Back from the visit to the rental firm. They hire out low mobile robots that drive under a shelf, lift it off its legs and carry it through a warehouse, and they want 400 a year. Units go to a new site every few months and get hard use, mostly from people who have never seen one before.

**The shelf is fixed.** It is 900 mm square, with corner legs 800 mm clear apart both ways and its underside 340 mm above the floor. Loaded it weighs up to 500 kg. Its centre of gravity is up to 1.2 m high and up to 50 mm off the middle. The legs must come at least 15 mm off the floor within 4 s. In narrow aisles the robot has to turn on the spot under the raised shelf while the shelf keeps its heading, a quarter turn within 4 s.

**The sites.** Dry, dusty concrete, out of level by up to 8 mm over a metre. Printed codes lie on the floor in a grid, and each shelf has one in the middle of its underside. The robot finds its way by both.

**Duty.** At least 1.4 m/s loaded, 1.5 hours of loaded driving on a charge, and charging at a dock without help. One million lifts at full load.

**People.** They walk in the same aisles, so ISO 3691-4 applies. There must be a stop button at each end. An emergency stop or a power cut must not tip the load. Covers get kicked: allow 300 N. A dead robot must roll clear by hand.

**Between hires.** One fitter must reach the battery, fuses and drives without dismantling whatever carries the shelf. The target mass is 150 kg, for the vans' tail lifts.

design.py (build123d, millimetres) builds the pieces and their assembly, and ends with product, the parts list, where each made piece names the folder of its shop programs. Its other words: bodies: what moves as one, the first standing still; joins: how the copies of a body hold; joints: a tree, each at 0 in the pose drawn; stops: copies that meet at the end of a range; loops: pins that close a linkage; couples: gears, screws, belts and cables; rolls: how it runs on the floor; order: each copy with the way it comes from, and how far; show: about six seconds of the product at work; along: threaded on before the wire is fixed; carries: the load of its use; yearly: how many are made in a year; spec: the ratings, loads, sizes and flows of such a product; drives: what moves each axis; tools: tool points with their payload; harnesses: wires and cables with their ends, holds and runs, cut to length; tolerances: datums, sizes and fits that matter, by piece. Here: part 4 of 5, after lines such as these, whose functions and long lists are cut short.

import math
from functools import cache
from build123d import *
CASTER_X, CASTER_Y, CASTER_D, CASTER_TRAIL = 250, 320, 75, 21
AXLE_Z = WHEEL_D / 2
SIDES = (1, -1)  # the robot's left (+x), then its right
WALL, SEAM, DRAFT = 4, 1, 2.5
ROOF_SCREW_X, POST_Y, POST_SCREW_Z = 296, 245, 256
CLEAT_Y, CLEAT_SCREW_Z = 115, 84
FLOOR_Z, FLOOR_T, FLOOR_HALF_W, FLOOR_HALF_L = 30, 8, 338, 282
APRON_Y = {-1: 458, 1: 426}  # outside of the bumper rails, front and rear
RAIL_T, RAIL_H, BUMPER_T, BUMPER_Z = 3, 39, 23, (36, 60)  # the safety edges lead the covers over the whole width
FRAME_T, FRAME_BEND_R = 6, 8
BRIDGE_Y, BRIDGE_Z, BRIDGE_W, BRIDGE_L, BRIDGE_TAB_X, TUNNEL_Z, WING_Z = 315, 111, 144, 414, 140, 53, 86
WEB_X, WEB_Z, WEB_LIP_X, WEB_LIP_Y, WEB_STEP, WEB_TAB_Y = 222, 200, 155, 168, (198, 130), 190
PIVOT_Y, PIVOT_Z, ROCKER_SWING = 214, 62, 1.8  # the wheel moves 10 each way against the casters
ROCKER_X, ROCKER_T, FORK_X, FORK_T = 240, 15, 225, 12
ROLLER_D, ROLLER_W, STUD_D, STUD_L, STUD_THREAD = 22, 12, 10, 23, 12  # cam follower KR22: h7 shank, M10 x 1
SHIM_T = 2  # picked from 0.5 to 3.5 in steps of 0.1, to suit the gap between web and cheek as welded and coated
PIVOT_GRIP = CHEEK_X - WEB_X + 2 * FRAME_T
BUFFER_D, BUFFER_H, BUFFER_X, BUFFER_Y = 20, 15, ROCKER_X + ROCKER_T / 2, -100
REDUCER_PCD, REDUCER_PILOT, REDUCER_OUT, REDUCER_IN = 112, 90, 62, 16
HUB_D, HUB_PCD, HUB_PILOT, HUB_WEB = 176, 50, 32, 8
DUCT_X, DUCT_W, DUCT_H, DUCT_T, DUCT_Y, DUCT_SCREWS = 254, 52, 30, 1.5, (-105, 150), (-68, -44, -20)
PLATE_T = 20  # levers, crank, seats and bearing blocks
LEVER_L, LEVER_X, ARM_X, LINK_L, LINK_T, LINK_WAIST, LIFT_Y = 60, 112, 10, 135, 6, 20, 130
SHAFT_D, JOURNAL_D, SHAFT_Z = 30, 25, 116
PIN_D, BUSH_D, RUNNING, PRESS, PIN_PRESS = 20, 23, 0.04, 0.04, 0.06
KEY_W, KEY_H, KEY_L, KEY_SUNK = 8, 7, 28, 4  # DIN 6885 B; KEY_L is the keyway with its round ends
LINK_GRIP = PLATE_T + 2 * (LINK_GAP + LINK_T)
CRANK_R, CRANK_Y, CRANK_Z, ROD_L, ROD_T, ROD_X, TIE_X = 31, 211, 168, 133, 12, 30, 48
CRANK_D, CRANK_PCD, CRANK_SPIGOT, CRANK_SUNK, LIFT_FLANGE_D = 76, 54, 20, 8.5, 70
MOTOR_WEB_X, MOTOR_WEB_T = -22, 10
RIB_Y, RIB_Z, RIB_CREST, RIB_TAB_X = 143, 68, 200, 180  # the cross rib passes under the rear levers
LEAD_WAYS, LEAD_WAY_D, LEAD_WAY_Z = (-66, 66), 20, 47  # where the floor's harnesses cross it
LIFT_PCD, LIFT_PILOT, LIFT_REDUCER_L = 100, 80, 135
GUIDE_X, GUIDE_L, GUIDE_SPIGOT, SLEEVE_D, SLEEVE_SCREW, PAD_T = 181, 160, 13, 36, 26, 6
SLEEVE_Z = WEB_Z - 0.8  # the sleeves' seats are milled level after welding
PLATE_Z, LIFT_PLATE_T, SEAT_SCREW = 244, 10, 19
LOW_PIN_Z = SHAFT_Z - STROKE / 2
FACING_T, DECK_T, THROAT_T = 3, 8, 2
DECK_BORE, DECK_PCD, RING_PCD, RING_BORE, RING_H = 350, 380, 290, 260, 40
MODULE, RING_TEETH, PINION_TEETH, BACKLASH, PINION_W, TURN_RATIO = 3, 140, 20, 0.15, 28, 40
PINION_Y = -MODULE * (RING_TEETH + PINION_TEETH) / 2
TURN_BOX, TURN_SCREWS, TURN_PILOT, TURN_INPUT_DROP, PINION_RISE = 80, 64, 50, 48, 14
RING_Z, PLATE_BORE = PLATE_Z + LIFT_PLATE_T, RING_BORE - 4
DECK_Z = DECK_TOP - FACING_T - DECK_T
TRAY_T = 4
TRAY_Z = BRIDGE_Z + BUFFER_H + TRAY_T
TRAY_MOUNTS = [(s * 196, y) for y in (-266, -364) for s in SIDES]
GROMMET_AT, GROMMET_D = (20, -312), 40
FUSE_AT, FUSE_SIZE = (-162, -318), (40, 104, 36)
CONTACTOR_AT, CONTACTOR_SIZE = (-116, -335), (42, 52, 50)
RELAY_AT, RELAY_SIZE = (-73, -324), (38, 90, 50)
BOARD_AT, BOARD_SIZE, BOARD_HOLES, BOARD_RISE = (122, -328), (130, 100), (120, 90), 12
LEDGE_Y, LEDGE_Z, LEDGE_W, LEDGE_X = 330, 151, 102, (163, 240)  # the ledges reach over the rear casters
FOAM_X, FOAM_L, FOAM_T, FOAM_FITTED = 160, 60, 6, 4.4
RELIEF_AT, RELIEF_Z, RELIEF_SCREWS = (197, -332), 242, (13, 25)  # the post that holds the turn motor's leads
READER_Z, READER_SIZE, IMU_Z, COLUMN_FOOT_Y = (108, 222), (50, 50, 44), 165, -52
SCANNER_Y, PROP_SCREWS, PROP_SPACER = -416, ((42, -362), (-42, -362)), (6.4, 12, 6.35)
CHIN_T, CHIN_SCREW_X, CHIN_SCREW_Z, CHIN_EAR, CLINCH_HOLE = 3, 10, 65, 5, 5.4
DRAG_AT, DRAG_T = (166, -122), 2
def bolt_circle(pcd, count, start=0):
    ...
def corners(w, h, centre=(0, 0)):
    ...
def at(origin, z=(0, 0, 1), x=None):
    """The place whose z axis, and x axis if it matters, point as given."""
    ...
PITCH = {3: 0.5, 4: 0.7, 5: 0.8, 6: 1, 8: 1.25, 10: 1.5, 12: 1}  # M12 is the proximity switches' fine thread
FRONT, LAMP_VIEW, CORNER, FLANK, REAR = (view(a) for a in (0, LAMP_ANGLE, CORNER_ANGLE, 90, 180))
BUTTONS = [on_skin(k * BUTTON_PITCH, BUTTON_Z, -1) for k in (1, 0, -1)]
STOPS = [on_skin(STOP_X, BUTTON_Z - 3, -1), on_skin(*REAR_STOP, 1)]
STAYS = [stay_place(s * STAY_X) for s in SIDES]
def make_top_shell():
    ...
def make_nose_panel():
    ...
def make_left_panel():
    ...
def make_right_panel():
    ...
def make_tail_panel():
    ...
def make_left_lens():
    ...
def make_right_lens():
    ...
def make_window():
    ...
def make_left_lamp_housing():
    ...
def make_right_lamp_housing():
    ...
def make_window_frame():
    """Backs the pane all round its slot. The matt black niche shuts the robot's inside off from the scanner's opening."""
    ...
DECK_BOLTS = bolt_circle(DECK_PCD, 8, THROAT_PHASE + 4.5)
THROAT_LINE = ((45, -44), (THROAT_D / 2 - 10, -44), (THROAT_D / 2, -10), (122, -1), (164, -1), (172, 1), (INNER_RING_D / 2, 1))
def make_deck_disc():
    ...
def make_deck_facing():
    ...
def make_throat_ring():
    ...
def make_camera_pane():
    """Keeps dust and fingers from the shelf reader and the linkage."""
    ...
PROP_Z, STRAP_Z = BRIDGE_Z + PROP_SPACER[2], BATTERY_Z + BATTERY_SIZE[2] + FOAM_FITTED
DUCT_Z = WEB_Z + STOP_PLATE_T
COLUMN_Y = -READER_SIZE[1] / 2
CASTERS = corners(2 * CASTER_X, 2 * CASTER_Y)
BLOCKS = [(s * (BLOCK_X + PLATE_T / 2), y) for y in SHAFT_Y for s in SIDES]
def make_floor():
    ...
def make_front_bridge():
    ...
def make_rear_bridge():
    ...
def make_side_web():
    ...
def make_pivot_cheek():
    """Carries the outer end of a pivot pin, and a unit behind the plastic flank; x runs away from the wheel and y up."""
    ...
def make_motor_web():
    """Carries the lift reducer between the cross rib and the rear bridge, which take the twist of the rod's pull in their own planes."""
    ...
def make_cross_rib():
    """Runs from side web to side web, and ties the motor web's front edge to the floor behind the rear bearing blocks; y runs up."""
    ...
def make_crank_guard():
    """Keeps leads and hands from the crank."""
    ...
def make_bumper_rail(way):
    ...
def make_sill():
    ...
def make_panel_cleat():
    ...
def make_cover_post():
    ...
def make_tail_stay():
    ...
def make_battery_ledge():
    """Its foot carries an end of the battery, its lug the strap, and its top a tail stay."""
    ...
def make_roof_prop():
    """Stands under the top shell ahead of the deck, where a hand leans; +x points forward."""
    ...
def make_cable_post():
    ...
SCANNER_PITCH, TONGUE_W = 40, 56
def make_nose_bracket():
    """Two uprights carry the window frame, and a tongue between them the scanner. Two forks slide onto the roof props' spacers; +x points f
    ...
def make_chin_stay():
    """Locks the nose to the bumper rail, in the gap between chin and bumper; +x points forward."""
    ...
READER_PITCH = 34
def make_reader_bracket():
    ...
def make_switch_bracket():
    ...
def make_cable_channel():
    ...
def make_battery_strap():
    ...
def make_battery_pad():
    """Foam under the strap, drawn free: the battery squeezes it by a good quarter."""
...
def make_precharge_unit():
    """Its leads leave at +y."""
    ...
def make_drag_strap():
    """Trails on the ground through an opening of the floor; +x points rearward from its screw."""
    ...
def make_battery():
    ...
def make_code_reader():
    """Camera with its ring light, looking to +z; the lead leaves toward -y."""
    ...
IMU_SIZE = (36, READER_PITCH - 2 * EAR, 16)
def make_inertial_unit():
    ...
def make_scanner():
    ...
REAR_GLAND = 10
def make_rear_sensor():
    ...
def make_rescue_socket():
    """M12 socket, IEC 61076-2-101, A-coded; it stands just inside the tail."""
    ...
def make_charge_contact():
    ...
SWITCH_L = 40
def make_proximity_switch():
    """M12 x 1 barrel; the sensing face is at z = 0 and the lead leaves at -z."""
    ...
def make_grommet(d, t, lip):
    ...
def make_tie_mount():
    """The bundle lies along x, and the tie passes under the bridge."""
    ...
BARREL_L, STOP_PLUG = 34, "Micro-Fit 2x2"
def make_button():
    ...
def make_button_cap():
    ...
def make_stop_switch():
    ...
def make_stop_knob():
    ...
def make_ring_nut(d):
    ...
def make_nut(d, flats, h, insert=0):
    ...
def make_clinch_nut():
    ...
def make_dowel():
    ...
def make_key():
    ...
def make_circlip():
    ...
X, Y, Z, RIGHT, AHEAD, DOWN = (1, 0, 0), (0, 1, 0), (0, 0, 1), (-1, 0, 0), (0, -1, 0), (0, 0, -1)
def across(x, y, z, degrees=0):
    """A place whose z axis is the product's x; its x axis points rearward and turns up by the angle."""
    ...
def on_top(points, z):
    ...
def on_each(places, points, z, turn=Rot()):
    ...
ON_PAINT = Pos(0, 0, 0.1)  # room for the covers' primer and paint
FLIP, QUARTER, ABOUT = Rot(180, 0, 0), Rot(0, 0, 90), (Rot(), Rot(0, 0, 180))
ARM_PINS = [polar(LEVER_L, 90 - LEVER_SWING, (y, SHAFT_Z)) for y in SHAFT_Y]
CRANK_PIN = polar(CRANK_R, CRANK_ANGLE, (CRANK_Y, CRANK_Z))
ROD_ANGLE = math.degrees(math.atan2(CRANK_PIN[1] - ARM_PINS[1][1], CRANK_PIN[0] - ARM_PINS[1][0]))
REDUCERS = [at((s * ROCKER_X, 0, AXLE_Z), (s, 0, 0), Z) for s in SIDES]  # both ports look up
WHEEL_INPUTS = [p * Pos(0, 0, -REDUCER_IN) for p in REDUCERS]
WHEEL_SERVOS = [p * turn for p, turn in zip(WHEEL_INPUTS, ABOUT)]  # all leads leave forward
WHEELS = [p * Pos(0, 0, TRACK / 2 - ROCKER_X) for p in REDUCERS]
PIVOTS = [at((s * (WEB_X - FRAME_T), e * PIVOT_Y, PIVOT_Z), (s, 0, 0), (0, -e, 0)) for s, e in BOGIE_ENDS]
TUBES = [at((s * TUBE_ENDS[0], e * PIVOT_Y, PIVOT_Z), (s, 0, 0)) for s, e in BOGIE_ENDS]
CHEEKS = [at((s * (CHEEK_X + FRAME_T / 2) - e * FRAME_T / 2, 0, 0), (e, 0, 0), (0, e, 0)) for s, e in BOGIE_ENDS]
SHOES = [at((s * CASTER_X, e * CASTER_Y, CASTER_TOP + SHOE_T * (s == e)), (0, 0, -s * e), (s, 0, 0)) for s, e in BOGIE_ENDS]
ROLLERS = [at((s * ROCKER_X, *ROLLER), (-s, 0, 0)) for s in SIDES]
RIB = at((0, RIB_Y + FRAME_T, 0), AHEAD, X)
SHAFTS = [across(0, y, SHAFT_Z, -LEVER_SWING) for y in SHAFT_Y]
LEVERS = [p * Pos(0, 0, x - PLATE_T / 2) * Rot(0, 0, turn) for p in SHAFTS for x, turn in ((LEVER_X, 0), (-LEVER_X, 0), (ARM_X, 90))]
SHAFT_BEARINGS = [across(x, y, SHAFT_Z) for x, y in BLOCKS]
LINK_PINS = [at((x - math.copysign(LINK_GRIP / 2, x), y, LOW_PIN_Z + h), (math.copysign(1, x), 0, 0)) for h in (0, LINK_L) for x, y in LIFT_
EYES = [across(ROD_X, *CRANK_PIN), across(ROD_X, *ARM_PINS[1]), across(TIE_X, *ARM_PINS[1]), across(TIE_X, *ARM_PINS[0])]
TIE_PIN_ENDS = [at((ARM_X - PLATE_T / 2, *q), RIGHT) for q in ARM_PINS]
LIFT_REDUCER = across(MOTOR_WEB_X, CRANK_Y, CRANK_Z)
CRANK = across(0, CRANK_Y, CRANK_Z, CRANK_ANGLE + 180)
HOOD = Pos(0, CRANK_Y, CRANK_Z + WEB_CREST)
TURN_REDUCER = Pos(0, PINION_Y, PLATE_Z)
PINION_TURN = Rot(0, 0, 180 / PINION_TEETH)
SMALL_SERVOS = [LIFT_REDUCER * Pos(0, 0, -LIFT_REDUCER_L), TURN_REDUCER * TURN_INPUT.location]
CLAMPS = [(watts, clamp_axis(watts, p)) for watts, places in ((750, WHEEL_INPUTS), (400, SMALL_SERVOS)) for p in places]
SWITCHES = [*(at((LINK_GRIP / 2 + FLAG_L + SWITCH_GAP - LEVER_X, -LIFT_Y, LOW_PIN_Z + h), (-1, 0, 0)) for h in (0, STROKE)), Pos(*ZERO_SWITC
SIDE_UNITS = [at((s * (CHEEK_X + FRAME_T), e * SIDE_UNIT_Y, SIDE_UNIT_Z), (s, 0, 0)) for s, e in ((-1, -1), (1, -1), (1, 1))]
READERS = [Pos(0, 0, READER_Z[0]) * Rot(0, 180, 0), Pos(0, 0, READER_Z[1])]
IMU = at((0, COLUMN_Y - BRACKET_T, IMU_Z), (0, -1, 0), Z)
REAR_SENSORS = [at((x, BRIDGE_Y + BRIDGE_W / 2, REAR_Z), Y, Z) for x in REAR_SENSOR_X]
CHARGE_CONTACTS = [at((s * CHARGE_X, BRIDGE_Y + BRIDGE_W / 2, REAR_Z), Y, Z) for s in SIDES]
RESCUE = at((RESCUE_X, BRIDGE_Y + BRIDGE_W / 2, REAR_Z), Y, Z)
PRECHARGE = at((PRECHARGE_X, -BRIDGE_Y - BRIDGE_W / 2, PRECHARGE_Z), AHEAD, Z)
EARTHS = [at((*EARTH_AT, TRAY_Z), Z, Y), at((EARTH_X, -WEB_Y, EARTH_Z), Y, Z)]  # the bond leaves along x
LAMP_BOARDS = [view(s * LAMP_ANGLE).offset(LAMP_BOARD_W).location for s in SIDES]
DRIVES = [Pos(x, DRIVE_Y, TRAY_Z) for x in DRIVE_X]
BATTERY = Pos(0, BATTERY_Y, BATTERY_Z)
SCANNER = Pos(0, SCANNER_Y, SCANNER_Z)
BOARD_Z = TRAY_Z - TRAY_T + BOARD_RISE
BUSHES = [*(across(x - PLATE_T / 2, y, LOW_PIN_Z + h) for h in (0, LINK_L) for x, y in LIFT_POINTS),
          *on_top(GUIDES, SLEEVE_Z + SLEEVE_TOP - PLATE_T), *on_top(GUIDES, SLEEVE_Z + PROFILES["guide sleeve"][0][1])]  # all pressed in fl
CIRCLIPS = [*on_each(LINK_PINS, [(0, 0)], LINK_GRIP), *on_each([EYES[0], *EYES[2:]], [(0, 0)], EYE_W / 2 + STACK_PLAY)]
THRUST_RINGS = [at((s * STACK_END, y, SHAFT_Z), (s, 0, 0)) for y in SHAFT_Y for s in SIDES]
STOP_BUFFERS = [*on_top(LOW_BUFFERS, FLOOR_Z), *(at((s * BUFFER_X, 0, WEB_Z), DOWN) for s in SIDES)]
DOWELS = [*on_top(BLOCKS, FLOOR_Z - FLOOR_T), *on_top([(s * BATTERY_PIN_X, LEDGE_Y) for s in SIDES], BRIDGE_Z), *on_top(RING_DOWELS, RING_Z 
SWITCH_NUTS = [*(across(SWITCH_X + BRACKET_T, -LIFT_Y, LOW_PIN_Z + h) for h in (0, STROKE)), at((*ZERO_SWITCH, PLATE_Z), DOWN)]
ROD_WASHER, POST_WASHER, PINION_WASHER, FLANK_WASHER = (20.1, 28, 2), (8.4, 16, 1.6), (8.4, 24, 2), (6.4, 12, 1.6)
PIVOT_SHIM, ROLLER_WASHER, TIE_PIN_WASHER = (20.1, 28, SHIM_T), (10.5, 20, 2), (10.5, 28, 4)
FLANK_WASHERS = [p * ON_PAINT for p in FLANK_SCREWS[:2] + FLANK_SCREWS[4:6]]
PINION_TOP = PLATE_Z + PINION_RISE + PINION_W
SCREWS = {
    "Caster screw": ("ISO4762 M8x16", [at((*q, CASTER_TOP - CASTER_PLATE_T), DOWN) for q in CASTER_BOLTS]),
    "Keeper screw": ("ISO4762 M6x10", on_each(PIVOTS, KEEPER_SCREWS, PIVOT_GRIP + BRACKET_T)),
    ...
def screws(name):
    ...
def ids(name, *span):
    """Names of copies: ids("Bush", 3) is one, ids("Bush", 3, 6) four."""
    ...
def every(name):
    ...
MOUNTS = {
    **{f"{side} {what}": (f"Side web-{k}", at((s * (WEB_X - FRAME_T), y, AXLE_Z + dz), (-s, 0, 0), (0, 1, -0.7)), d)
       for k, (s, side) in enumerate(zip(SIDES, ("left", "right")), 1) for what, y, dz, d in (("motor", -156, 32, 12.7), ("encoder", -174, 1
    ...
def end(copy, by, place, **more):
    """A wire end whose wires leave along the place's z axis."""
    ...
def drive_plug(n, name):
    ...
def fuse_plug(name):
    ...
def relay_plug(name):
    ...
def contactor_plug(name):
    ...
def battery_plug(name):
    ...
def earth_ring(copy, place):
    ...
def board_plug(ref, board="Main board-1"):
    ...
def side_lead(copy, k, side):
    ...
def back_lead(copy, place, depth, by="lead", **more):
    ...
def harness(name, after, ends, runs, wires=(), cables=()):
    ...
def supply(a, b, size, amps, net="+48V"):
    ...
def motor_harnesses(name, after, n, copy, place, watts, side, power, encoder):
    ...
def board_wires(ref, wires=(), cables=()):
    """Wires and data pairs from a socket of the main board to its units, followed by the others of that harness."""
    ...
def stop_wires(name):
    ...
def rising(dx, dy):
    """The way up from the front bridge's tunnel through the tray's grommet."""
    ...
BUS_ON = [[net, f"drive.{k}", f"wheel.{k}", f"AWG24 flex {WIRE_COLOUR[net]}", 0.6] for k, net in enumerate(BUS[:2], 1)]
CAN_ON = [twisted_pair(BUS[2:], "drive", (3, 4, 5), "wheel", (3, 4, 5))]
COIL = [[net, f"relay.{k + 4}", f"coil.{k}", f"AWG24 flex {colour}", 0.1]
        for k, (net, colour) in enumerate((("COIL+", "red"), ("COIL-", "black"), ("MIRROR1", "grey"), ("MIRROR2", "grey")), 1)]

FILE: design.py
TORQUE_OFF = [[net, f"{a}.{k + shift}", f"{b}.{k}", "AWG24 flex orange", 0.05]
              for a, shift, b in (("r", 0, "d3"), ("d3", 0, "d2"), ("r", 3, "d4"), ("d4", 0, "d1")) for k, net in enumerate(("STO1", "STO2", "STO_RETURN"), 1)]
BUMPERS = ["Bumper-1", "Rear bumper-1"]
DUCT_SPAN = 114
FIRST, LAST = "Prop screw-1", "Pinion screw-1"  # laid before and after the lift plate goes on
ON_NOSE = "Scanner screw-1"  # laid on the bench, and plugged in before the nose is pushed home
HARNESSES = [
    *(h for k, (s, side) in enumerate(zip(SIDES, ("left", "right")), 1) for h in motor_harnesses(
        f"{side.title()} wheel", FIRST, k, f"Wheel motor-{k}", WHEEL_SERVOS[k - 1], 750, s,
        [120, (s * 200, -100, 110), f"{side} motor", 150, (s * 210, -205, 156), (s * 235, -247, 158), f"{side} riser", 200, (s * 298, -275, 225), (s * 275, -330, 255)],
        [145, (s * 203, -110, 88), f"{side} encoder", 310, (s * 218, -222, 140), (s * 264, -238, 158), (s * 305, -275, 190), (s * 290, -312, 238)])),
    *motor_harnesses("Lift", FIRST, 3, "Servo motor-1", SMALL_SERVOS[0], 400, -1,
                     [190, (-195, 204, 254), (-248, 185, 244), "lift rear", DUCT_SPAN, "lift middle", DUCT_SPAN, "lift front", 300, (-254, -150, 228), (-232, -300, 262)],
                     [210, (-200, 220, 260), (-262, 195, 245), "lift encoder rear", DUCT_SPAN - 1, "lift encoder middle", DUCT_SPAN - 1,
                      "lift encoder front", 285, (-264, -150, 232), (-236, -280, 246)]),
    *motor_harnesses("Turn", LAST, 4, "Servo motor-2", SMALL_SERVOS[1], 400, -1,
                     [180, (105, -338, 225), "turn motor", 49], [170, (105, -318, 215), "turn encoder", 53]),
    harness("Battery", FIRST, {"a": battery_plug("main"), "f": fuse_plug("battery")},
            [["a", 250, (-292, 265, 190), (-240, 190, 215), "battery rear", DUCT_SPAN, "battery middle", DUCT_SPAN, "battery front", 235, (-236, -175, 224), (-185, -240, 228), "f"]], supply("a", "f", "AWG8", 40)),
    harness("Charging", FIRST, {"a": battery_plug("charge"), "plus": back_lead("Charge contact-1", CHARGE_CONTACTS[0], REAR_GLAND, "ferrule"),
                                "minus": back_lead("Charge contact-2", CHARGE_CONTACTS[1], REAR_GLAND, "ferrule")},
            [["a", 175, (250, 272, 180), (205, 258, 155), "charge top", 210, (80, 228, 112), (50, 180, 70), "charge"], ["charge", 170, (32, 250, 48), "plus"], ["charge", 195, (26, 250, 48), "minus"]],
            [["CHARGE+", "a.1", "plus.1", "6 mm2 silicone red", 20], ["CHARGE-", "a.2", "minus.1", "6 mm2 silicone black", 20]]),
    harness("Contactor", FIRST, {"f": fuse_plug("contactor"), "c": contactor_plug("main")}, [["f", 130, (-136, -356, 246), "c"]],
            [["+48V", "f.1", "c.1", "AWG8 silicone red", 40], ["+48V_DRIVES", "f.2", "c.2", "AWG8 silicone orange", 40]]),
    harness("Precharge", FIRST, {"p": end("Precharge unit-1", "lead", PRECHARGE * at((0, *PRECHARGE_LEAD), Y)), "f": fuse_plug("precharge"), "r": relay_plug("precharge")},
            [["p", 200, (-168, -398, 110), (-150, -390, 180), (-138, -362, 200), "f"], ["p", 225, (-160, -396, 110), (-135, -388, 180), (-90, -378, 215), "r"]],
            [["PRECHARGE_IN", "f.1", "p.1", "AWG20 silicone red", 2.3], ["PRECHARGE_OUT", "f.2", "p.2", "AWG20 silicone orange", 2.3],
             ["PRECHARGE_ON", "r.1", "p.3", "AWG24 flex red", 0.02], ["COIL-", "r.2", "p.4", "AWG24 flex black", 0.02]]),
    harness("Tray bond", FIRST, {"tray": earth_ring("Earth screw-1", EARTHS[0]), "frame": earth_ring("Earth screw-2", EARTHS[1])},
            [["tray", 92, (-130, -250, 134), (-120, -230, 124), "frame"]], [["PE", "tray.1", "frame.1", "6 mm2 silicone green-yellow", 0]]),
    harness("Left supply", FIRST, {"f1": fuse_plug("left"), "f4": fuse_plug("turn"), "d1": drive_plug(1, "supply"), "d4": drive_plug(4, "supply")},
            [["f1", 170, (-125, -300, 205), (-90, -274, 150), "supply right", 105, "supply middle", 115, "supply left", 180, (215, -250, 145), (246, -254, 218), "d1"],
             ["f4", 145, (-128, -282, 195), "supply right"], ["supply left", 175, (205, -256, 143), (222, -254, 175), (222, -256, 222), "d4"]],
            supply("f1", "d1", "AWG10", 18, "LEFT_48V") + supply("f4", "d4", "AWG14", 9, "TURN_48V")),
    harness("Right supply", FIRST, {"f": fuse_plug("right"), "d": drive_plug(2, "supply")}, [["f", 185, (-205, -270, 240), "d"]], supply("f", "d", "AWG10", 18, "RIGHT_48V")),
    harness("Lift supply", FIRST, {"f": fuse_plug("lift"), "d": drive_plug(3, "supply")}, [["f", 110, (-195, -298, 228), "d"]], supply("f", "d", "AWG14", 9, "LIFT_48V")),
    harness("Logic supply", FIRST, {"f": fuse_plug("logic"), "c": side_lead("Converter-1", 0, -1)},
            [["f", 150, (-190, -345, 190), (-195, -340, 145), "logic", 280, (-198, -245, 150), (-225, -205, 195), (-290, -165, 208), "c"]], supply("f", "c", "AWG18", 2.8, "LOGIC_48V")),
    harness("Right loom", FIRST, {"b": board_plug("J1"), "relay": relay_plug("control"), "converter": side_lead("Converter-1", 0, 1), "drive": drive_plug(3, "bus"),
                                  "wheel": drive_plug(2, "bus"), "lamp": board_plug("J1", "Right lamp board-1"), "coil": contactor_plug("coil")},
            [["b", 130, (55, -290, 168), (20, -285, 142), "loom inner", 110, (-70, -280, 150), "loom outer", 125, (-165, -254, 145), "right fork", 80, (-205, -282, 232), "drive"],
             ["loom inner", 130, (-42, -298, 170), (-56, -308, 208), "relay"], ["relay", 45, "coil"], ["loom outer", 285, (-185, -235, 165), (-230, -200, 205), (-295, -180, 205), "converter"],
             ["right fork", 125, (-225, -284, 245), "wheel"], ["loom outer", 160, (-200, -250, 146), "right lamp", 140, (-283, -275, 150), (-283, -320, 148), "lamp"]],
            *board_wires("J1", BUS_ON + COIL, CAN_ON)),
    harness("Left loom", FIRST, {"b": board_plug("J2"), "drive": drive_plug(4, "bus"), "wheel": drive_plug(1, "bus"), "lamp": board_plug("J1", "Left lamp board-1")},
            [["b", 52, "left fork", 80, (201, -293, 232), "drive"], ["left fork", 130, (222, -292, 245), "wheel"],
             ["b", 125, (200, -280, 172), (215, -262, 160), "left lamp", 140, (283, -275, 150), (283, -320, 148), "lamp"]],
            *board_wires("J2", BUS_ON, CAN_ON)),
    harness("Torque off", FIRST, {"r": relay_plug("torque"), **{f"d{n}": drive_plug(n, "torque") for n in range(1, 5)}},
            [["r", 220, (-110, -300, 235), (-190, -308, 245), "d3"], ["d3", 45, "d2"],
             ["r", 185, (-48, -296, 205), (-42, -292, 165), (-5, -277, 146), "torque middle", 80, "torque left", 165, (208, -285, 160), (200, -308, 205), "d4"], ["d4", 45, "d1"]], TORQUE_OFF),
    harness("Centre sensors", FIRST, {"b": board_plug("J5"), "imu": end("Inertial unit-1", "lead", IMU * at((-IMU_SIZE[0] / 2, 0, 9), (-1, 0, 0))),
                                      **{name: end(f"Code reader-{k + 1}", "M8 4", at((0, COLUMN_Y - 8, READER_Z[k]), (0, -1, 0))) for k, name in enumerate(("floor", "shelf"))},
                                      **{name: back_lead(f"Proximity switch-{k + 1}", SWITCHES[k], SWITCH_L) for k, name in enumerate(("low", "high"))}},
            [["shelf", 220, (0, -92, 170), "centre rear", 100, "centre front", 240, (8, -280, 48), *rising(6, 6), "b"], ["floor", 100, "centre rear"],
             ["imu", 155, (16, -60, 115), "centre rear"], ["low", 130, (-15, -150, 60), "centre front"], ["high", 175, (-12, -140, 110), "centre front"]], *board_wires("J5")),
    harness("Rear sensors", FIRST, {"b": board_plug("J6"), **{f"sensor{k}": back_lead(f"Rear sensor-{k}", p, REAR_GLAND, "M8 3", keyed="marked") for k, p in enumerate(REAR_SENSORS, 1)},
                                    "rescue": back_lead("Rescue socket-1", RESCUE, REAR_GLAND, "M8 4")},
            [["sensor1", 155, (72, 275, 52), "sensors 1", 127, (LEAD_WAYS[1], RIB_Y, LEAD_WAY_Z), "sensors 2", 104, "sensors 3", 115, "sensors 4", 110, "sensors 5", 295, (50, -285, 50), *rising(4, -8), (60, -338, 178), "b"],
             ["sensor2", 170, (60, 280, 66), "sensors 1"], ["sensor3", 280, (-70, 315, 92), (50, 290, 75), "sensors 1"],
             ["rescue", 185, (135, 315, 80), (80, 280, 50), "sensors 1"]], *board_wires("J6")),
    harness("Data", FIRST, {"b": board_plug("J7"), "pack": battery_plug("data"), "radio": side_lead("Radio-1", 1, -1), "speaker": side_lead("Speaker-1", 2, -1)},
            [["pack", 205, (246, 265, 228), "data rear", DUCT_SPAN, "data middle", DUCT_SPAN, "data front", 240, (240, -165, 218), (204, -240, 160), "data tray", 85, (184, -318, 168), "b"],
             ["speaker", 175, (300, 178, 212), (256, 178, 218), "data rear"], ["radio", 245, (290, -185, 202), (225, -210, 190), (196, -245, 150), "data tray"]], *board_wires("J7")),
    harness("Bumpers", FIRST, {"r": relay_plug("bumper"),
                               **{name: end(copy, "M8 3", bumper_socket(way) * Pos(0, 0, 6)) for name, copy, way in zip(("front", "rear"), BUMPERS, (-1, 1))}},
            [["rear", 190, (-30, 320, 46), "bumper 1", 128, (LEAD_WAYS[0], RIB_Y, LEAD_WAY_Z), "bumper 2", 106, "bumper 3", 105, "bumper 4", 105, "bumper 5", 135, (-55, -260, 48), "bumper 6",
              255, *rising(-9, -2), (-30, -326, 205), "r"], ["front", 185, (-10, -365, 52), "bumper 6"]],
            [[f"{name.upper()}_EDGE{k}", f"r.{2 * j + k}", f"{name}.{contact}", "AWG24 violet", 0.01] for j, name in enumerate(("front", "rear")) for k, contact in ((1, 1), (2, 4))]),
    harness("Rear stop", FIRST, {"r": relay_plug("rear"), "s": back_lead("Stop switch-2", STOPS[1], BARREL_L + SOCKET_H, STOP_PLUG)},
            [["s", 195, (-275, 300, 190), "stop post", 140, "stop rear", DUCT_SPAN, "stop middle", DUCT_SPAN, "stop front", 325, (-268, -160, 222), (-160, -235, 200), (-95, -270, 215), "r"]], stop_wires("REAR_STOP")),
    harness("Deck zero", LAST, {"b": board_plug("J8"), "switch": back_lead("Proximity switch-3", SWITCHES[2], SWITCH_L)},
            [["switch", 180, (-72, -205, 165), (-70, -245, 145), "zero", 85, (25, -258, 137), "zero board", 135, (50, -308, 160), (100, -312, 172), "b"]], *board_wires("J8")),
    harness("Front stop", ON_NOSE, {"r": relay_plug("stop"), "s": back_lead("Stop switch-1", STOPS[0], BARREL_L + SOCKET_H, STOP_PLUG)},
            [["s", 275, (110, -368, 222), (0, -366, 235), "r"]], stop_wires("FRONT_STOP")),
    harness("Buttons", ON_NOSE, {"b": board_plug("J3"), **{f"button{k}": back_lead(f"Button-{k}", p, BARREL_L) for k, p in enumerate(BUTTONS, 1)}},
            [["button1", 80, "buttons", 150, (180, -385, 205), "b"], ["button2", 140, (40, -375, 228), "buttons"], ["button3", 205, (0, -372, 228), "buttons"]], *board_wires("J3")),
    harness("Scanner", ON_NOSE, {"b": board_plug("J4"), "r": relay_plug("scanner"), "scanner": end("Scanner-1", "lead", SCANNER * at((0, 34, 24), Y))},
            [["scanner", 200, (6, -345, 175), (25, -362, 215), (60, -362, 205), "b"], ["scanner", 200, (-6, -345, 175), (-22, -360, 240), (-55, -360, 240), "r"]],
            *board_wires("J4", [[f"OSSD{k}", f"r.{k}", f"scanner.{k + 5}", "AWG24 flex orange", 0.05] for k in (1, 2)])),
]

if __name__ == "__main__":
    assembly = Compound(children=[
        Pos(0, 0, FLOOR_Z - FLOOR_T) * make_floor(),  # Floor-1
        Pos(0, -BRIDGE_Y) * Rot(0, 0, -90) * make_front_bridge(),  # Front bridge-1
        Pos(0, BRIDGE_Y) * QUARTER * make_rear_bridge(),  # Rear bridge-1
        *[p * make_side_web() for p in ABOUT],  # Side web
        LIFT_REDUCER * make_motor_web(),  # Motor web-1
        RIB * make_cross_rib(),  # Cross rib-1
        *[RIB * Pos(x, LEAD_WAY_Z) * make_grommet(LEAD_WAY_D, FRAME_T, 1.5) for x in LEAD_WAYS],  # Rib grommet
        *[p * make_pivot_cheek() for p in CHEEKS],  # Pivot cheek
        Pos(0, 0, FLOOR_Z) * make_bumper_rail(-1),  # Bumper rail-1
        Pos(0, 0, FLOOR_Z) * make_bumper_rail(1),  # Rear bumper rail-1
        *[at((s * CHIN_SCREW_X, RAIL_T + 0.1 - APRON_Y[-1], CHIN_SCREW_Z), Y) * make_clinch_nut() for s in SIDES],  # Clinch nut
        Pos(*DRAG_AT) * QUARTER * make_drag_strap(),  # Drag strap-1
        Pos() * make_bumper(-1),  # Bumper-1
        Pos() * make_bumper(1),  # Rear bumper-1
        *[p * make_caster_plate() for p in on_top(CASTERS, 0)],  # Caster plate
        *[p * make_caster_fork() for p in on_top(CASTERS, 0)],  # Caster fork
        *[across(x, y + CASTER_TRAIL, CASTER_D / 2) * make_caster_wheels() for x, y in CASTERS],  # Caster wheels
        *[p * make_dowel() for p in DOWELS],  # Dowel
        *[p * make_stop_buffer() for p in STOP_BUFFERS],  # Stop buffer
        *[p * make_buffer() for p in on_top(TRAY_MOUNTS, BRIDGE_Z)],  # Buffer

        *[p * make_rocker_pin() for p in PIVOTS],  # Rocker pin
        *[p * Pos(0, 0, PIVOT_GRIP) * make_pin_keeper() for p in PIVOTS],  # Pin keeper
        *[p * make_pivot_tube() for p in TUBES],  # Pivot tube
        *[p * mouth * make_pivot_bush() for p in TUBES for mouth in (Pos(), Pos(0, 0, TUBE_L) * FLIP)],  # Pivot bush
        *[p * Pos(0, 0, PIVOT_GRIP - FRAME_T - SHIM_T) * make_tube(*PIVOT_SHIM) for p in PIVOTS],  # Pivot shim
        *[across(s * BUFFER_X - ROCKER_T / 2, 0, AXLE_Z) * make_rocker() for s in SIDES],  # Rocker
        *[across(s * (FORK_X + FORK_T / 2) - FORK_T / 2, -PIVOT_Y, PIVOT_Z) * make_caster_arm() for s in SIDES],  # Caster arm
        *[p * make_caster_shoe() for p in SHOES],  # Caster shoe
        *[p * Pos(0, 0, ROLLER_WASHER[2]) * make_roller() for p in ROLLERS],  # Roller
        *[p * make_tube(*ROLLER_WASHER) for p in ROLLERS],  # Roller washer
        *[p * Pos(0, 0, -ROCKER_T) * FLIP * make_nut(STUD_D, 16, 5) for p in ROLLERS],  # Roller nut
        *[p * make_wheel_reducer() for p in REDUCERS],  # Wheel reducer
        *[p * make_wheel_flange() for p in REDUCERS],  # Wheel reducer output
        *[p * make_reducer_input(750, REDUCER_IN + 20, SUN_L) for p in WHEEL_INPUTS],  # Wheel reducer input
        *[p * make_servo(750) for p in WHEEL_SERVOS],  # Wheel motor
        *[p * make_servo_rotor(750) for p in WHEEL_INPUTS],  # Wheel rotor
        *[p * Pos(0, 0, PORTS[watts][1]) * make_port_plug() for watts, p in CLAMPS],  # Port plug
        *[p * make_wheel_hub() for p in WHEELS],  # Wheel hub
        *[p * make_tyre() for p in WHEELS],  # Tyre
        Pos(0, 0, WEB_Z) * make_stop_plate(),  # Stop plate-1
        Pos(0, 0, DUCT_Z) * Rot(0, 180, 0) * make_stop_plate(),  # Stop plate-2

        LIFT_REDUCER * make_lift_reducer(),  # Lift reducer-1
        CRANK * Pos(0, 0, MOTOR_WEB_X) * make_lift_output(),  # Lift reducer output-1
        SMALL_SERVOS[0] * make_reducer_input(400, LIFT_REDUCER_L - 61, SUN_L),  # Lift reducer input-1
        *[p * make_servo(400) for p in SMALL_SERVOS],  # Servo motor
        *[p * make_servo_rotor(400) for p in SMALL_SERVOS],  # Servo rotor
        CRANK * make_crank(),  # Crank-1
        HOOD * make_crank_guard(),  # Crank guard-1
        across(0, *CRANK_PIN) * make_crank_pin(),  # Crank pin-1
        across(ARM_X - PLATE_T / 2, *ARM_PINS[0]) * make_tie_pin(),  # Tie pin-1
        *[p * make_tube(*TIE_PIN_WASHER) for p in TIE_PIN_ENDS],  # Tie pin washer
        across(ARM_X - PLATE_T / 2, *ARM_PINS[1]) * make_arm_pin(),  # Arm pin-1
        across(ROD_X + EYE_W / 2, *ARM_PINS[1]) * make_tube(*ROD_WASHER),  # Rod washer-1
        across(ROD_X - ROD_T / 2, *ARM_PINS[1], ROD_ANGLE) * make_connecting_rod(),  # Connecting rod-1
        across(TIE_X - ROD_T / 2, *ARM_PINS[0]) * make_tie_rod(),  # Tie rod-1
        *[p * make_spherical_ring(PIN_D, EYE_D, ROD_T, True) for p in EYES],  # Rod bearing race
        *[p * make_spherical_ring(PIN_D, EYE_D, EYE_W, False) for p in EYES],  # Rod bearing ball
        *[p * make_rock_shaft() for p in SHAFTS],  # Rock shaft

        *[p * make_lever() for p in LEVERS],  # Lever
        *[p * Pos(0, 0, PLATE_T / 2 - LEVER_X) * make_lever_spacer(SPACER_L["long"]) for p in SHAFTS],  # Long spacer
        *[p * Pos(0, 0, PLATE_T / 2 + ARM_X) * make_lever_spacer(SPACER_L["short"]) for p in SHAFTS],  # Short spacer
        *[p * make_thrust_ring() for p in THRUST_RINGS],  # Thrust ring
        *[p * at((SHAFT_D / 2 - KEY_SUNK, 0, PLATE_T / 2), X, Z) * make_key() for p in LEVERS],  # Key
        *[at((x + math.copysign(PLATE_T / 2, x), y, SHAFT_Z), (-x, 0, 0)) * make_bearing_block() for x, y in BLOCKS],  # Bearing block
        *[p * make_block_shim() for p in on_top(BLOCKS, FLOOR_Z)],  # Block shim
        *[p * make_spherical_ring(JOURNAL_D, SHAFT_BEARING_D, 16, True) for p in SHAFT_BEARINGS],  # Shaft bearing race
        *[p * make_spherical_ring(JOURNAL_D, SHAFT_BEARING_D, PLATE_T, False) for p in SHAFT_BEARINGS],  # Shaft bearing ball
        *[across(x + dx, y, LOW_PIN_Z, 90) * make_link_plate() for x, y in LIFT_POINTS for dx in (-LINK_GRIP / 2, LINK_GRIP / 2 - LINK_T)],  # Link plate
        LINK_PINS[1] * make_flag_pin(),  # Flag pin-1
        *[p * make_link_pin() for p in LINK_PINS[:1] + LINK_PINS[2:]],  # Link pin
        *[p * make_tube(PIN_D + 0.02, BUSH_D, PLATE_T) for p in BUSHES],  # Bush
        *[p * make_circlip() for p in CIRCLIPS],  # Circlip
        *[across(x - PLATE_T / 2, y, LOW_PIN_Z + LINK_L) * make_lift_seat() for x, y in LIFT_POINTS],  # Lift seat
        *[p * make_guide_sleeve() for p in on_top(GUIDES, SLEEVE_Z)],  # Guide sleeve
        *[p * make_rest_pad() for p in on_top(GUIDES, PLATE_Z - PAD_T)],  # Rest pad
        *[p * make_guide_post() for p in on_top(GUIDES, PLATE_Z)],  # Guide post
        *[p * make_tube(*POST_WASHER) for p in on_top(GUIDES, RING_Z)],  # Post washer
        Pos(0, 0, PLATE_Z) * make_lift_plate(),  # Lift plate-1

        TURN_REDUCER * make_turn_reducer(),  # Turn reducer-1
        TURN_REDUCER * PINION_TURN * make_turn_output(),  # Turn reducer output-1
        SMALL_SERVOS[1] * make_reducer_input(400, TURN_INPUT_X - 15),  # Turn reducer input-1
        Pos(0, PINION_Y, PINION_TOP) * PINION_TURN * FLIP * make_pinion(),  # Pinion-1
        Pos(0, PINION_Y, PINION_TOP) * make_tube(*PINION_WASHER),  # Pinion washer-1
        at((0, 0, PLATE_Z), AHEAD, X) * make_front_skirt(),  # Front skirt-1
        at((0, 0, PLATE_Z), Y, RIGHT) * make_rear_skirt(),  # Rear skirt-1
        Pos(0, 0, RING_Z) * make_slewing_inner(),  # Slewing inner ring-1
        Pos(0, 0, RING_Z) * make_slewing_gear(),  # Slewing gear ring-1
        Pos(0, 0, DECK_Z) * make_deck_disc(),  # Deck disc-1
        Pos(0, 0, DECK_Z + DECK_T) * make_deck_facing(),  # Deck facing-1
        Pos(0, 0, DECK_Z + DECK_T) * make_throat_ring(),  # Throat ring-1
        Pos(0, 0, DECK_Z + DECK_T + THROAT_LINE[0][1] + THROAT_T / 2) * make_camera_pane(),  # Camera pane-1

        Pos(0, 0, TRAY_Z - TRAY_T) * make_electrics_tray(),  # Electrics tray-1
        Pos(*GROMMET_AT, TRAY_Z - TRAY_T) * make_grommet(GROMMET_D, TRAY_T, 3),  # Grommet-1
        *[p * make_tube(3, 4.2, BOARD_RISE) for p in on_top(corners(*BOARD_HOLES, BOARD_AT), TRAY_Z - TRAY_T)],  # Standoff
        Pos(*RELIEF_AT, TRAY_Z) * QUARTER * make_cable_post(),  # Cable post-1
        Pos(*BOARD_AT, BOARD_Z) * make_main_board(),  # Main board-1
        *[p * make_servo_drive() for p in DRIVES],  # Servo drive
        Pos(*FUSE_AT, TRAY_Z) * make_fuse_block(),  # Fuse block-1
        Pos(*CONTACTOR_AT, TRAY_Z) * make_contactor(),  # Contactor-1
        Pos(*RELAY_AT, TRAY_Z) * make_safety_relay(),  # Safety relay-1
        PRECHARGE * make_precharge_unit(),  # Precharge unit-1
        SIDE_UNITS[0] * make_converter(),  # Converter-1
        SIDE_UNITS[1] * make_radio(),  # Radio-1
        SIDE_UNITS[2] * make_speaker(),  # Speaker-1
        BATTERY * make_battery(),  # Battery-1
        *[Pos(0, LEDGE_Y) * p * make_battery_ledge() for p in ABOUT],  # Battery ledge
        Pos(0, LEDGE_Y) * make_battery_strap(),  # Battery strap-1
        *[Pos(s * FOAM_X, LEDGE_Y, STRAP_Z) * make_battery_pad() for s in SIDES],  # Battery pad
        RESCUE * make_rescue_socket(),  # Rescue socket-1
        *[p * make_charge_contact() for p in CHARGE_CONTACTS],  # Charge contact
        *[p * make_rear_sensor() for p in REAR_SENSORS],  # Rear sensor
        QUARTER * make_reader_bracket(),  # Reader bracket-1
        *[p * make_code_reader() for p in READERS],  # Code reader
        IMU * make_inertial_unit(),  # Inertial unit-1
        Pos(0, -LIFT_Y) * make_switch_bracket(),  # Switch bracket-1
        *[p * make_proximity_switch() for p in SWITCHES],  # Proximity switch
        *[p * make_nut(12, 18, 6) for p in SWITCH_NUTS],  # Switch nut
        *[Pos(s * DUCT_X, 0, DUCT_Z) * make_cable_channel() for s in SIDES],  # Cable channel
        *[p * make_tie_mount() for _, p, _ in MOUNTS.values()],  # Tie mount
        SCANNER * make_scanner(),  # Scanner-1

        *[p * make_sill() for p in ABOUT],  # Sill
        *[p * Pos(0, e * CLEAT_Y) * make_panel_cleat() for p in ABOUT for e in SIDES],  # Panel cleat
        *[p * Pos(0, e * POST_Y) * make_cover_post() for p in ABOUT for e in SIDES],  # Cover post
        *[p * make_tail_stay() for p in STAYS],  # Tail stay
        Rot(0, 0, -90) * make_nose_bracket(),  # Nose bracket-1
        Rot(0, 0, -90) * make_chin_stay(),  # Chin stay-1
        *[p * make_tube(*PROP_SPACER) for p in on_top(PROP_SCREWS, BRIDGE_Z)],  # Prop spacer
        *[p * Rot(0, 0, -90) * make_roof_prop() for p in on_top(PROP_SCREWS, PROP_Z)],  # Roof prop
        *[p * make_tube(*FLANK_WASHER) for p in FLANK_WASHERS],  # Flank washer
        Pos() * make_top_shell(),  # Top shell-1
        Pos() * make_nose_panel(),  # Nose panel-1
        Pos() * make_tail_panel(),  # Tail panel-1
        Pos() * make_left_panel(),  # Left panel-1
        Pos() * make_right_panel(),  # Right panel-1
        Pos() * make_left_lens(),  # Left lens-1
        Pos() * make_right_lens(),  # Right lens-1
        Pos() * make_left_lamp_housing(),  # Left lamp housing-1
        Pos() * make_right_lamp_housing(),  # Right lamp housing-1
        LAMP_BOARDS[0] * make_left_lamp_board(),  # Left lamp board-1
        LAMP_BOARDS[1] * make_right_lamp_board(),  # Right lamp board-1
        Pos() * make_window(),  # Window-1
        Pos() * make_window_frame(),  # Window frame-1
        *[p * make_button() for p in BUTTONS],  # Button
        *[p * make_button_cap() for p in BUTTONS],  # Button cap
        *[p * make_ring_nut(19) for p in on_each(BUTTONS, [(0, 0)], -WALL - 0.1, FLIP)],  # Button nut
        *[p * ON_PAINT * make_stop_switch() for p in STOPS],  # Stop switch
        *[p * ON_PAINT * make_stop_knob() for p in STOPS],  # Stop knob
        *[p * Pos(0, 0, -WALL - hollow) * FLIP * make_ring_nut(22) for p, hollow in zip(STOPS, (0.1, 1))],  # Stop nut

        *screws("Caster screw"),  # Caster screw
        *screws("Keeper screw"),  # Keeper screw
        *screws("Wheel reducer screw"),  # Wheel reducer screw
        *screws("Wheel motor screw"),  # Wheel motor screw
        *screws("Hub screw"),  # Hub screw
        *screws("Stop plate screw"),  # Stop plate screw
        *screws("Channel screw"),  # Channel screw
        *screws("Block screw"),  # Block screw
        *screws("Set screw"),  # Set screw
        *screws("Tie pin screw, thread lock"),  # Tie pin screw, thread lock
        *screws("Crank screw"),  # Crank screw
        *screws("Lift reducer screw"),  # Lift reducer screw
        *screws("Motor screw"),  # Motor screw
        *screws("Clamp screw"),  # Clamp screw
        *screws("Sleeve screw"),  # Sleeve screw
        *screws("Post screw"),  # Post screw
        *screws("Seat screw"),  # Seat screw
        *screws("Ring screw"),  # Ring screw
        *screws("Turn reducer screw"),  # Turn reducer screw
        *screws("Pinion screw"),  # Pinion screw
        *screws("Guard screw"),  # Guard screw
        *screws("Skirt screw"),  # Skirt screw
        *screws("Deck screw"),  # Deck screw
        *screws("Throat screw"),  # Throat screw
        *screws("Sill screw"),  # Sill screw
        *screws("Foot screw"),  # Foot screw
        *screws("Ledge screw"),  # Ledge screw
        *screws("Bracket screw"),  # Bracket screw
        *screws("Prop screw"),  # Prop screw
        *screws("Nose screw"),  # Nose screw
        *screws("Earth screw"),  # Earth screw
        *screws("Drag screw"),  # Drag screw
        *screws("Cable post screw"),  # Cable post screw
        *screws("Tray screw"),  # Tray screw
        *screws("Strap screw"),  # Strap screw
        *screws("Unit screw"),  # Unit screw
        *screws("Sensor screw"),  # Sensor screw
        *screws("Scanner screw"),  # Scanner screw
        *screws("Board screw"),  # Board screw
        *screws("Lamp screw"),  # Lamp screw
        *screws("Window screw"),  # Window screw
        *screws("Flank screw"),  # Flank screw
        *screws("Cover screw"),  # Cover screw
    ])


# ================================================================ product
DARK, WHITE, BLACK, ZINC, STEEL = "#2b2d31 paint", "#e6e6e8 paint", "black plastic", "zinc steel", "blackened steel"
MADE = {
    ("mild steel S235", DARK): ["Floor", "Front bridge", "Rear bridge", "Motor web", "Cross rib", "Pivot cheek", "Bumper rail", "Rear bumper rail", "Chin stay"],
    ("structural steel S355", DARK): ["Side web"],  # they carry the load when the lift is down
    ("aluminium 5052-H32", "#191b21 paint"): ["Sill", "Front skirt", "Rear skirt"],
    ("mild steel S235", ZINC): ["Panel cleat", "Cover post", "Tail stay", "Nose bracket", "Reader bracket", "Switch bracket", "Battery strap",
                                "Battery ledge", "Electrics tray", "Stop plate", "Pin keeper", "Roof prop", "Cable post"],
    ("aluminium 5052-H32", "aluminium"): ["Cable channel", "Crank guard"],
    ("stainless steel 304", "steel"): ["Block shim"],
    ("structural steel S355", STEEL): ["Rocker", "Caster arm", "Caster shoe", "Pivot tube", "Connecting rod", "Tie rod", "Link plate", "Bearing block", "Lift seat", "Lift plate"],
    ("alloy steel 42CrMo4", STEEL): ["Lever", "Crank"],  # quenched and tempered plate
    ("alloy steel 42CrMo4", "steel"): ["Rock shaft", "Link pin", "Flag pin", "Crank pin", "Arm pin", "Tie pin", "Pinion"],
    ("hardened shaft steel", "steel"): ["Guide post", "Rocker pin"],
    ("aluminium 6061-T6", "aluminium"): ["Wheel hub", "Guide sleeve", "Long spacer", "Short spacer", "Thrust ring"],
    ("aluminium 6061-T6", "#202124 paint"): ["Deck disc"],
    ("aluminium 1050-H14", "#45474c paint"): ["Throat ring"],
    ("rubber NBR", "#4b4d52 plastic"): ["Deck facing", "Rest pad"],
    ("rubber NR", "black rubber"): ["Tyre"],  # solid tyre compound, 75 Shore A
    ("ABS", WHITE): ["Top shell", "Nose panel", "Tail panel"],
    ("ABS", "#191b21 paint"): ["Left panel", "Right panel"],
    ("ABS", "white plastic"): ["Left lamp housing", "Right lamp housing"],
    ("ABS", BLACK): ["Window frame"],
    ("PC", "#b4c6ff plastic"): ["Left lens", "Right lens"],  # opal
    ("PC", "#0e1210 plastic"): ["Window"],  # smoked trim round the scanner's open slot
    ("acrylic", "clear"): ["Camera pane"],
    ("FR4", "green plastic"): ["Main board"],
    ("FR4", "white plastic"): ["Left lamp board", "Right lamp board"],
}


def thread(d, z0, z1, points=((0, 0),), plane=Plane.XY, male=False, pitch=None):
    ends = lambda q: (tuple(plane.from_local_coords((*q, z))) for z in (z0, z1))
    return [{"male": male, "d": d, "pitch": pitch or PITCH[d], **dict(zip(("from", "to"), ends(q)))} for q in points]


def servo_threads(watts, plane):
    return thread(SERVO[watts][3], 0, 12, bolt_circle(SERVO[watts][2], 4, 45), plane)


def clamp_thread(watts):
    return thread(CLAMP_SCREW, -CLAMP_SLIT / 2, -CLAMP_TAPPED, plane=Plane(clamp_axis(watts)))


def bought(name, grams, finish="steel", threads=None, **more):
    return {"bought": name, "grams": grams, "finish": finish, **({"threads": threads} if threads else {}), **more}


BIG_SERVO = "servo motor 48 V 750 W 2.39 N m 3000 rpm, 80 frame, with multi-turn absolute encoder (BiSS-C) and 24 V brake of 1.27 N m, 1.5 at most"
SMALL_SERVO = "servo motor 48 V 400 W 1.27 N m 3000 rpm, 60 frame, with multi-turn absolute encoder (BiSS-C) and 24 V brake"
WHEEL_GEAR = "planetary wheel reducer 20:1, size 90, 135 N m peak, flange output on taper roller bearings, lip seal"
LIFT_GEAR = "planetary reducer 200:1, size 120, 260 N m, flange output on a crossed roller bearing for 440 N m of tilt"
TURN_GEAR = "right-angle hypoid reducer 40:1, size 80, 60 N m, keyed shaft 20"
SLEWING_RING = "sealed four-point slewing bearing 260 x 426 x 40, outer gear module 3, 140 teeth"
CASTER = "twin-wheel swivel castor 75 mm, polyurethane, 400 kg"
ROD_BEARING, SHAFT_BEARING = "spherical plain bearing GE20 UK", "spherical plain bearing GE25 UK"
PUSH_BUTTON, STOP_BUTTON = "lit push button 19 mm 24 V with oval bezel", "emergency stop button 22 mm, two NC contacts on a Micro-Fit header, twist release"
BOUGHT = {
    "Wheel motor": bought(BIG_SERVO, 3030, "black paint"),
    "Wheel rotor": bought(BIG_SERVO, 370),
    "Servo motor": bought(SMALL_SERVO, 1580, "black paint"),
    "Servo rotor": bought(SMALL_SERVO, 170),
    "Wheel reducer": bought(WHEEL_GEAR, 2300, "aluminium", thread(8, 0, -10, bolt_circle(REDUCER_PCD, 8, 22.5)) + servo_threads(750, Plane.XY.offset(-REDUCER_IN))),
    "Wheel reducer output": bought(WHEEL_GEAR, 600, threads=thread(5, REDUCER_OUT, REDUCER_OUT - 11, bolt_circle(HUB_PCD, 8))),
    "Wheel reducer input": bought(WHEEL_GEAR, 250, threads=clamp_thread(750)),
    "Lift reducer": bought(LIFT_GEAR, 6300, "aluminium", thread(10, 0, -18, bolt_circle(LIFT_PCD, 4, 45)) + servo_threads(400, Plane.XY.offset(-LIFT_REDUCER_L))),
    "Lift reducer output": bought(LIFT_GEAR, 700, threads=thread(8, -MOTOR_WEB_X, -MOTOR_WEB_X - 17, bolt_circle(CRANK_PCD, 6))),
    "Lift reducer input": bought(LIFT_GEAR, 250, threads=clamp_thread(400)),
    "Turn reducer": bought(TURN_GEAR, 1600, "aluminium", thread(6, 0, -12, corners(TURN_SCREWS, TURN_SCREWS)) + servo_threads(400, TURN_INPUT)),
    "Turn reducer output": bought(TURN_GEAR, 400, threads=thread(8, PINION_RISE + PINION_W - 0.5, PINION_RISE + PINION_W - 18.5)),
    "Turn reducer input": bought(TURN_GEAR, 140, threads=clamp_thread(400)),
    "Port plug": bought("rubber blanking plug for an 8 mm hole", 0.5, "black rubber", material="rubber"),
    "Slewing inner ring": bought(SLEWING_RING, 7200),
    "Slewing gear ring": bought(SLEWING_RING, 9800, threads=thread(8, RING_H, RING_H - 16, DECK_BOLTS)),
    "Caster plate": bought(CASTER, 400, ZINC),
    "Caster fork": bought(CASTER, 450, ZINC),
    "Caster wheels": bought(CASTER, 400, "#b5651d plastic"),
    "Rod bearing race": bought(ROD_BEARING, 32),
    "Rod bearing ball": bought(ROD_BEARING, 33),
    "Shaft bearing race": bought(SHAFT_BEARING, 56),
    "Shaft bearing ball": bought(SHAFT_BEARING, 60),
    "Bush": bought("wrapped PTFE-lined bronze bush 20x23x20, ISO 3547", 15, "brass"),
    "Circlip": bought("circlip DIN 471 20x1.2", 1.3, STEEL, flexible=True),
    "Pivot bush": bought("wrapped PTFE-lined bronze flanged bush 20x23x21.5, flange 30, ISO 3547", 19, "brass"),
    "Pivot shim": bought("set of shim rings DIN 988 20x28, 2 thick as a rule", 5),
    "Roller": bought("sealed cam follower KR22-PP with hexagon socket, 6.8 kN static", 45, threads=thread(STUD_D, STUD_THREAD - STUD_L, -STUD_L, male=True, pitch=1)),
    "Roller washer": {"bought": "ISO7089 M10"},
    "Roller nut": {"bought": "ISO4035 M10x1"},  # 15 N m, with threadlocker
    "Key": bought("parallel key DIN 6885 B 8x7x20, 42CrMo4", 9),
    "Dowel": {"bought": "ISO2338 5x16"},
    "Switch nut": {"bought": "ISO4035 M12x1"},
    "Post washer": {"bought": "ISO7089 M8"},
    "Flank washer": {"bought": "ISO7089 M6"},
    "Clinch nut": {"bought": "CLINCH M4"},
    "Prop spacer": bought("steel spacer 6.4x12, 1/4 inch long", 4, ZINC),
    "Rod washer": bought("support washer DIN 988 20x28x2", 5),
    "Tie pin washer": bought("hardened washer DIN 6340 10.5x28x4", 17, STEEL),
    "Pinion washer": bought("large washer ISO 7093 8.4x24x2", 6, ZINC),
    "Standoff": {"bought": "STANDOFF M3x12"},
    "Buffer": bought("rubber buffer 20x15, M6 stud and socket", 12, "black rubber", thread(6, 0, -6, male=True) + thread(6, BUFFER_H, BUFFER_H - 7), material="rubber"),
    "Stop buffer": bought("stop buffer 20x15, solid polyurethane 95 Shore A, M6 stud, 4 kN", 12, "black rubber", thread(6, 0, -6, male=True), material="rubber PU"),
    "Bumper": bought("self-adhesive rubber safety edge 24x23, 795 long, with 8k2 end resistor and M8 plug", 420, "black rubber", material="rubber"),
    "Rear bumper": bought("self-adhesive rubber safety edge 24x23, 760 long, with 8k2 end resistor and M8 plug", 420, "black rubber", material="rubber"),
    "Grommet": bought("open rubber grommet for a 40 mm hole", 5, "black rubber", material="rubber"),
    "Rib grommet": bought("open rubber grommet for a 20 mm hole", 2, "black rubber", material="rubber"),
    "Drag strap": bought("antistatic drag strap 20x2, conductive rubber with a brass eyelet", 6, "black rubber", material="rubber"),
    "Battery pad": bought("self-adhesive EPDM foam pad 60x30x6", 2, "black rubber", material="foam"),
    "Tie mount": bought("adhesive cable tie mount 13x13", 0.5, "white plastic", material="PA6"),
    "Battery": bought("LiFePO4 battery pack 48 V 25 Ah, 50 A, 125 A for 5 s, with BMS protection, thermistors, RS-485, slow 40 A fuse, "
                      "on-off input with its own standby feed, and a charge port (25 A fuse) that wakes on the charger's voltage", 12500, "#27508c paint"),
    "Servo drive": bought("servo drive 48 V 20 A, 60 A peak, 24 V logic supply, CANopen with switched 120 ohm terminator, two-channel safe torque off, "
                          "speed limit input, brake output with forced-release terminals", 260, "#33363c paint"),
    "Fuse block": bought("fuse block 58 V, four switched ways, slow 20 A and 10 A, a direct way 5 A and a precharge way fused 5 A on both sides", 160, BLACK),
    "Precharge unit": bought("precharge module 60 V: 22 ohm 25 W resistor and relay with 24 V 0.4 W coil, potted, with leads", 70, "aluminium"),
    "Rescue socket": bought("flanged bulkhead socket M12 4-pin to M8, 24 V 4 A", 25, BLACK),
    "Contactor": bought("DC contactor 80 V 100 A, coil 24 V 2 W with suppressor, mirror contact", 190, BLACK),
    "Safety relay": bought("configurable two-channel safety relay 24 V with inputs for stop buttons, safety edges, OSSD, reset and contactor feedback, and delayed outputs", 220, "#e0b400 plastic"),
    "Converter": bought("DC-DC converter 48 V to 24 V 120 W, current limited", 220, "aluminium"),
    "Radio": bought("Wi-Fi serial client 24 V 3 W with logic-level UART and aerial", 120, "#33363c paint"),
    "Speaker": bought("voice alarm speaker 24 V 2 W", 90, BLACK),
    "Code reader": bought("2D code camera with ring light 24 V 3 W, RS-485", 160, BLACK, thread(4, 25, 17, [(s * READER_PITCH / 2, 0) for s in SIDES], FRONT)),
    "Inertial unit": bought("inertial measuring unit 24 V 0.5 W, RS-485", 30, "#b02a20 paint"),
    "Scanner": bought("safety laser scanner 24 V 4 W with two OSSD outputs, a warning output and a complementary pair of field inputs", 250, BLACK, thread(4, 0, 8, [(s * SCANNER_PITCH / 2, 0) for s in SIDES])),
    "Rear sensor": bought("photoelectric sensor 24 V 0.5 W, PNP", 25, BLACK),
    "Charge contact": bought("charging contact 60 A, plated copper on a nylon block, with screw terminal", 70, "copper"),
    "Proximity switch": bought("inductive proximity switch M12x1 24 V, range 4 mm, PNP", 25, threads=thread(12, 0, 6 - SWITCH_L, male=True)),
    "Button": bought(PUSH_BUTTON, 16, BLACK, thread(19, 0, -BARREL_L, male=True, pitch=1)),
    "Button cap": bought(PUSH_BUTTON, 2, "#f4f6ff plastic"),
    "Button nut": bought("ring nut M19x1", 5, threads=thread(19, 0, 4, pitch=1)),
    "Stop switch": bought(STOP_BUTTON, 25, BLACK, thread(22, 0, -BARREL_L, male=True, pitch=1)),
    "Stop knob": bought(STOP_BUTTON, 10, "#b3281e plastic"),
    "Stop nut": bought("ring nut M22x1", 6, threads=thread(22, 0, 4, pitch=1)),
}


def mounts_on(*bases):
    return [f"Tie mount-{k}" for k, (base, _, _) in enumerate(MOUNTS.values(), 1) if base in bases]


def hinge(name, on, point, axis=X, **more):
    return {"name": name, "type": "hinge", "on": on, "moves": name, "at": point, "axis": axis, **more}


def pairs(first, second, how):
    return [[a, b, how] for a, b in zip(first, second * len(first))]


def put(copies, way=Z, travel=320):
    return {"put": [copies] if isinstance(copies, str) else copies, "from": way, "travel": travel}


def fasten(name, *span, travel=0):
    """Steps that drive these screws, each along its own axis."""
    standard, places = SCREWS[name]
    ways = {}
    for copy in ids(name, *span) if span else every(name):
        ways.setdefault(tuple(round(v, 4) + 0 for v in Plane(places[int(copy.rpartition("-")[2]) - 1]).z_dir), []).append(copy)
    return [put(copies, way, travel or float(standard.rpartition("x")[2]) + 2) for way, copies in ways.items()]


def stick(*bases, travel=10):
    places = [p for _, p, _ in MOUNTS.values()]
    return [put(copy, tuple(Plane(places[int(copy.rpartition("-")[2]) - 1]).z_dir), travel) for copy in mounts_on(*bases)]


def thread_in(copies, *path):
    return {"put": [copies] if isinstance(copies, str) else copies, "path": path}


def group(name, steps, *path):
    return [{"group": name, "steps": steps}, thread_in(f"@{name}", *path)]


def clamp_hub(n):
    """Once the motor is screwed home, its shaft is clamped and the port plugged."""
    watts, place = CLAMPS[n - 1]
    return [*fasten("Clamp screw", n, travel=PORTS[watts][1] + 15), put(f"Port plug-{n}", tuple(Plane(place).z_dir), 15)]


def rod_bearings(*numbers):
    return [put([f"Rod bearing race-{n}", f"Rod bearing ball-{n}"], X, 30) for n in numbers]


def panel_device(place, parts, nut):
    out = Plane(place).z_dir
    return [put(parts, tuple(out), 50), put(nut, tuple(-out), 40)]


def caster(n):
    return [f"Caster plate-{n}", f"Caster fork-{n}", f"Caster wheels-{n}"]


def bogie_half(plate, n):
    """What swings with a rocker or caster arm."""
    return [plate, f"Pivot tube-{n}", f"Caster shoe-{n}", *ids("Pivot bush", 2 * n - 1, 2 * n), f"Caster plate-{n}", *ids("Caster screw", 4 * n - 3, 4 * n)]
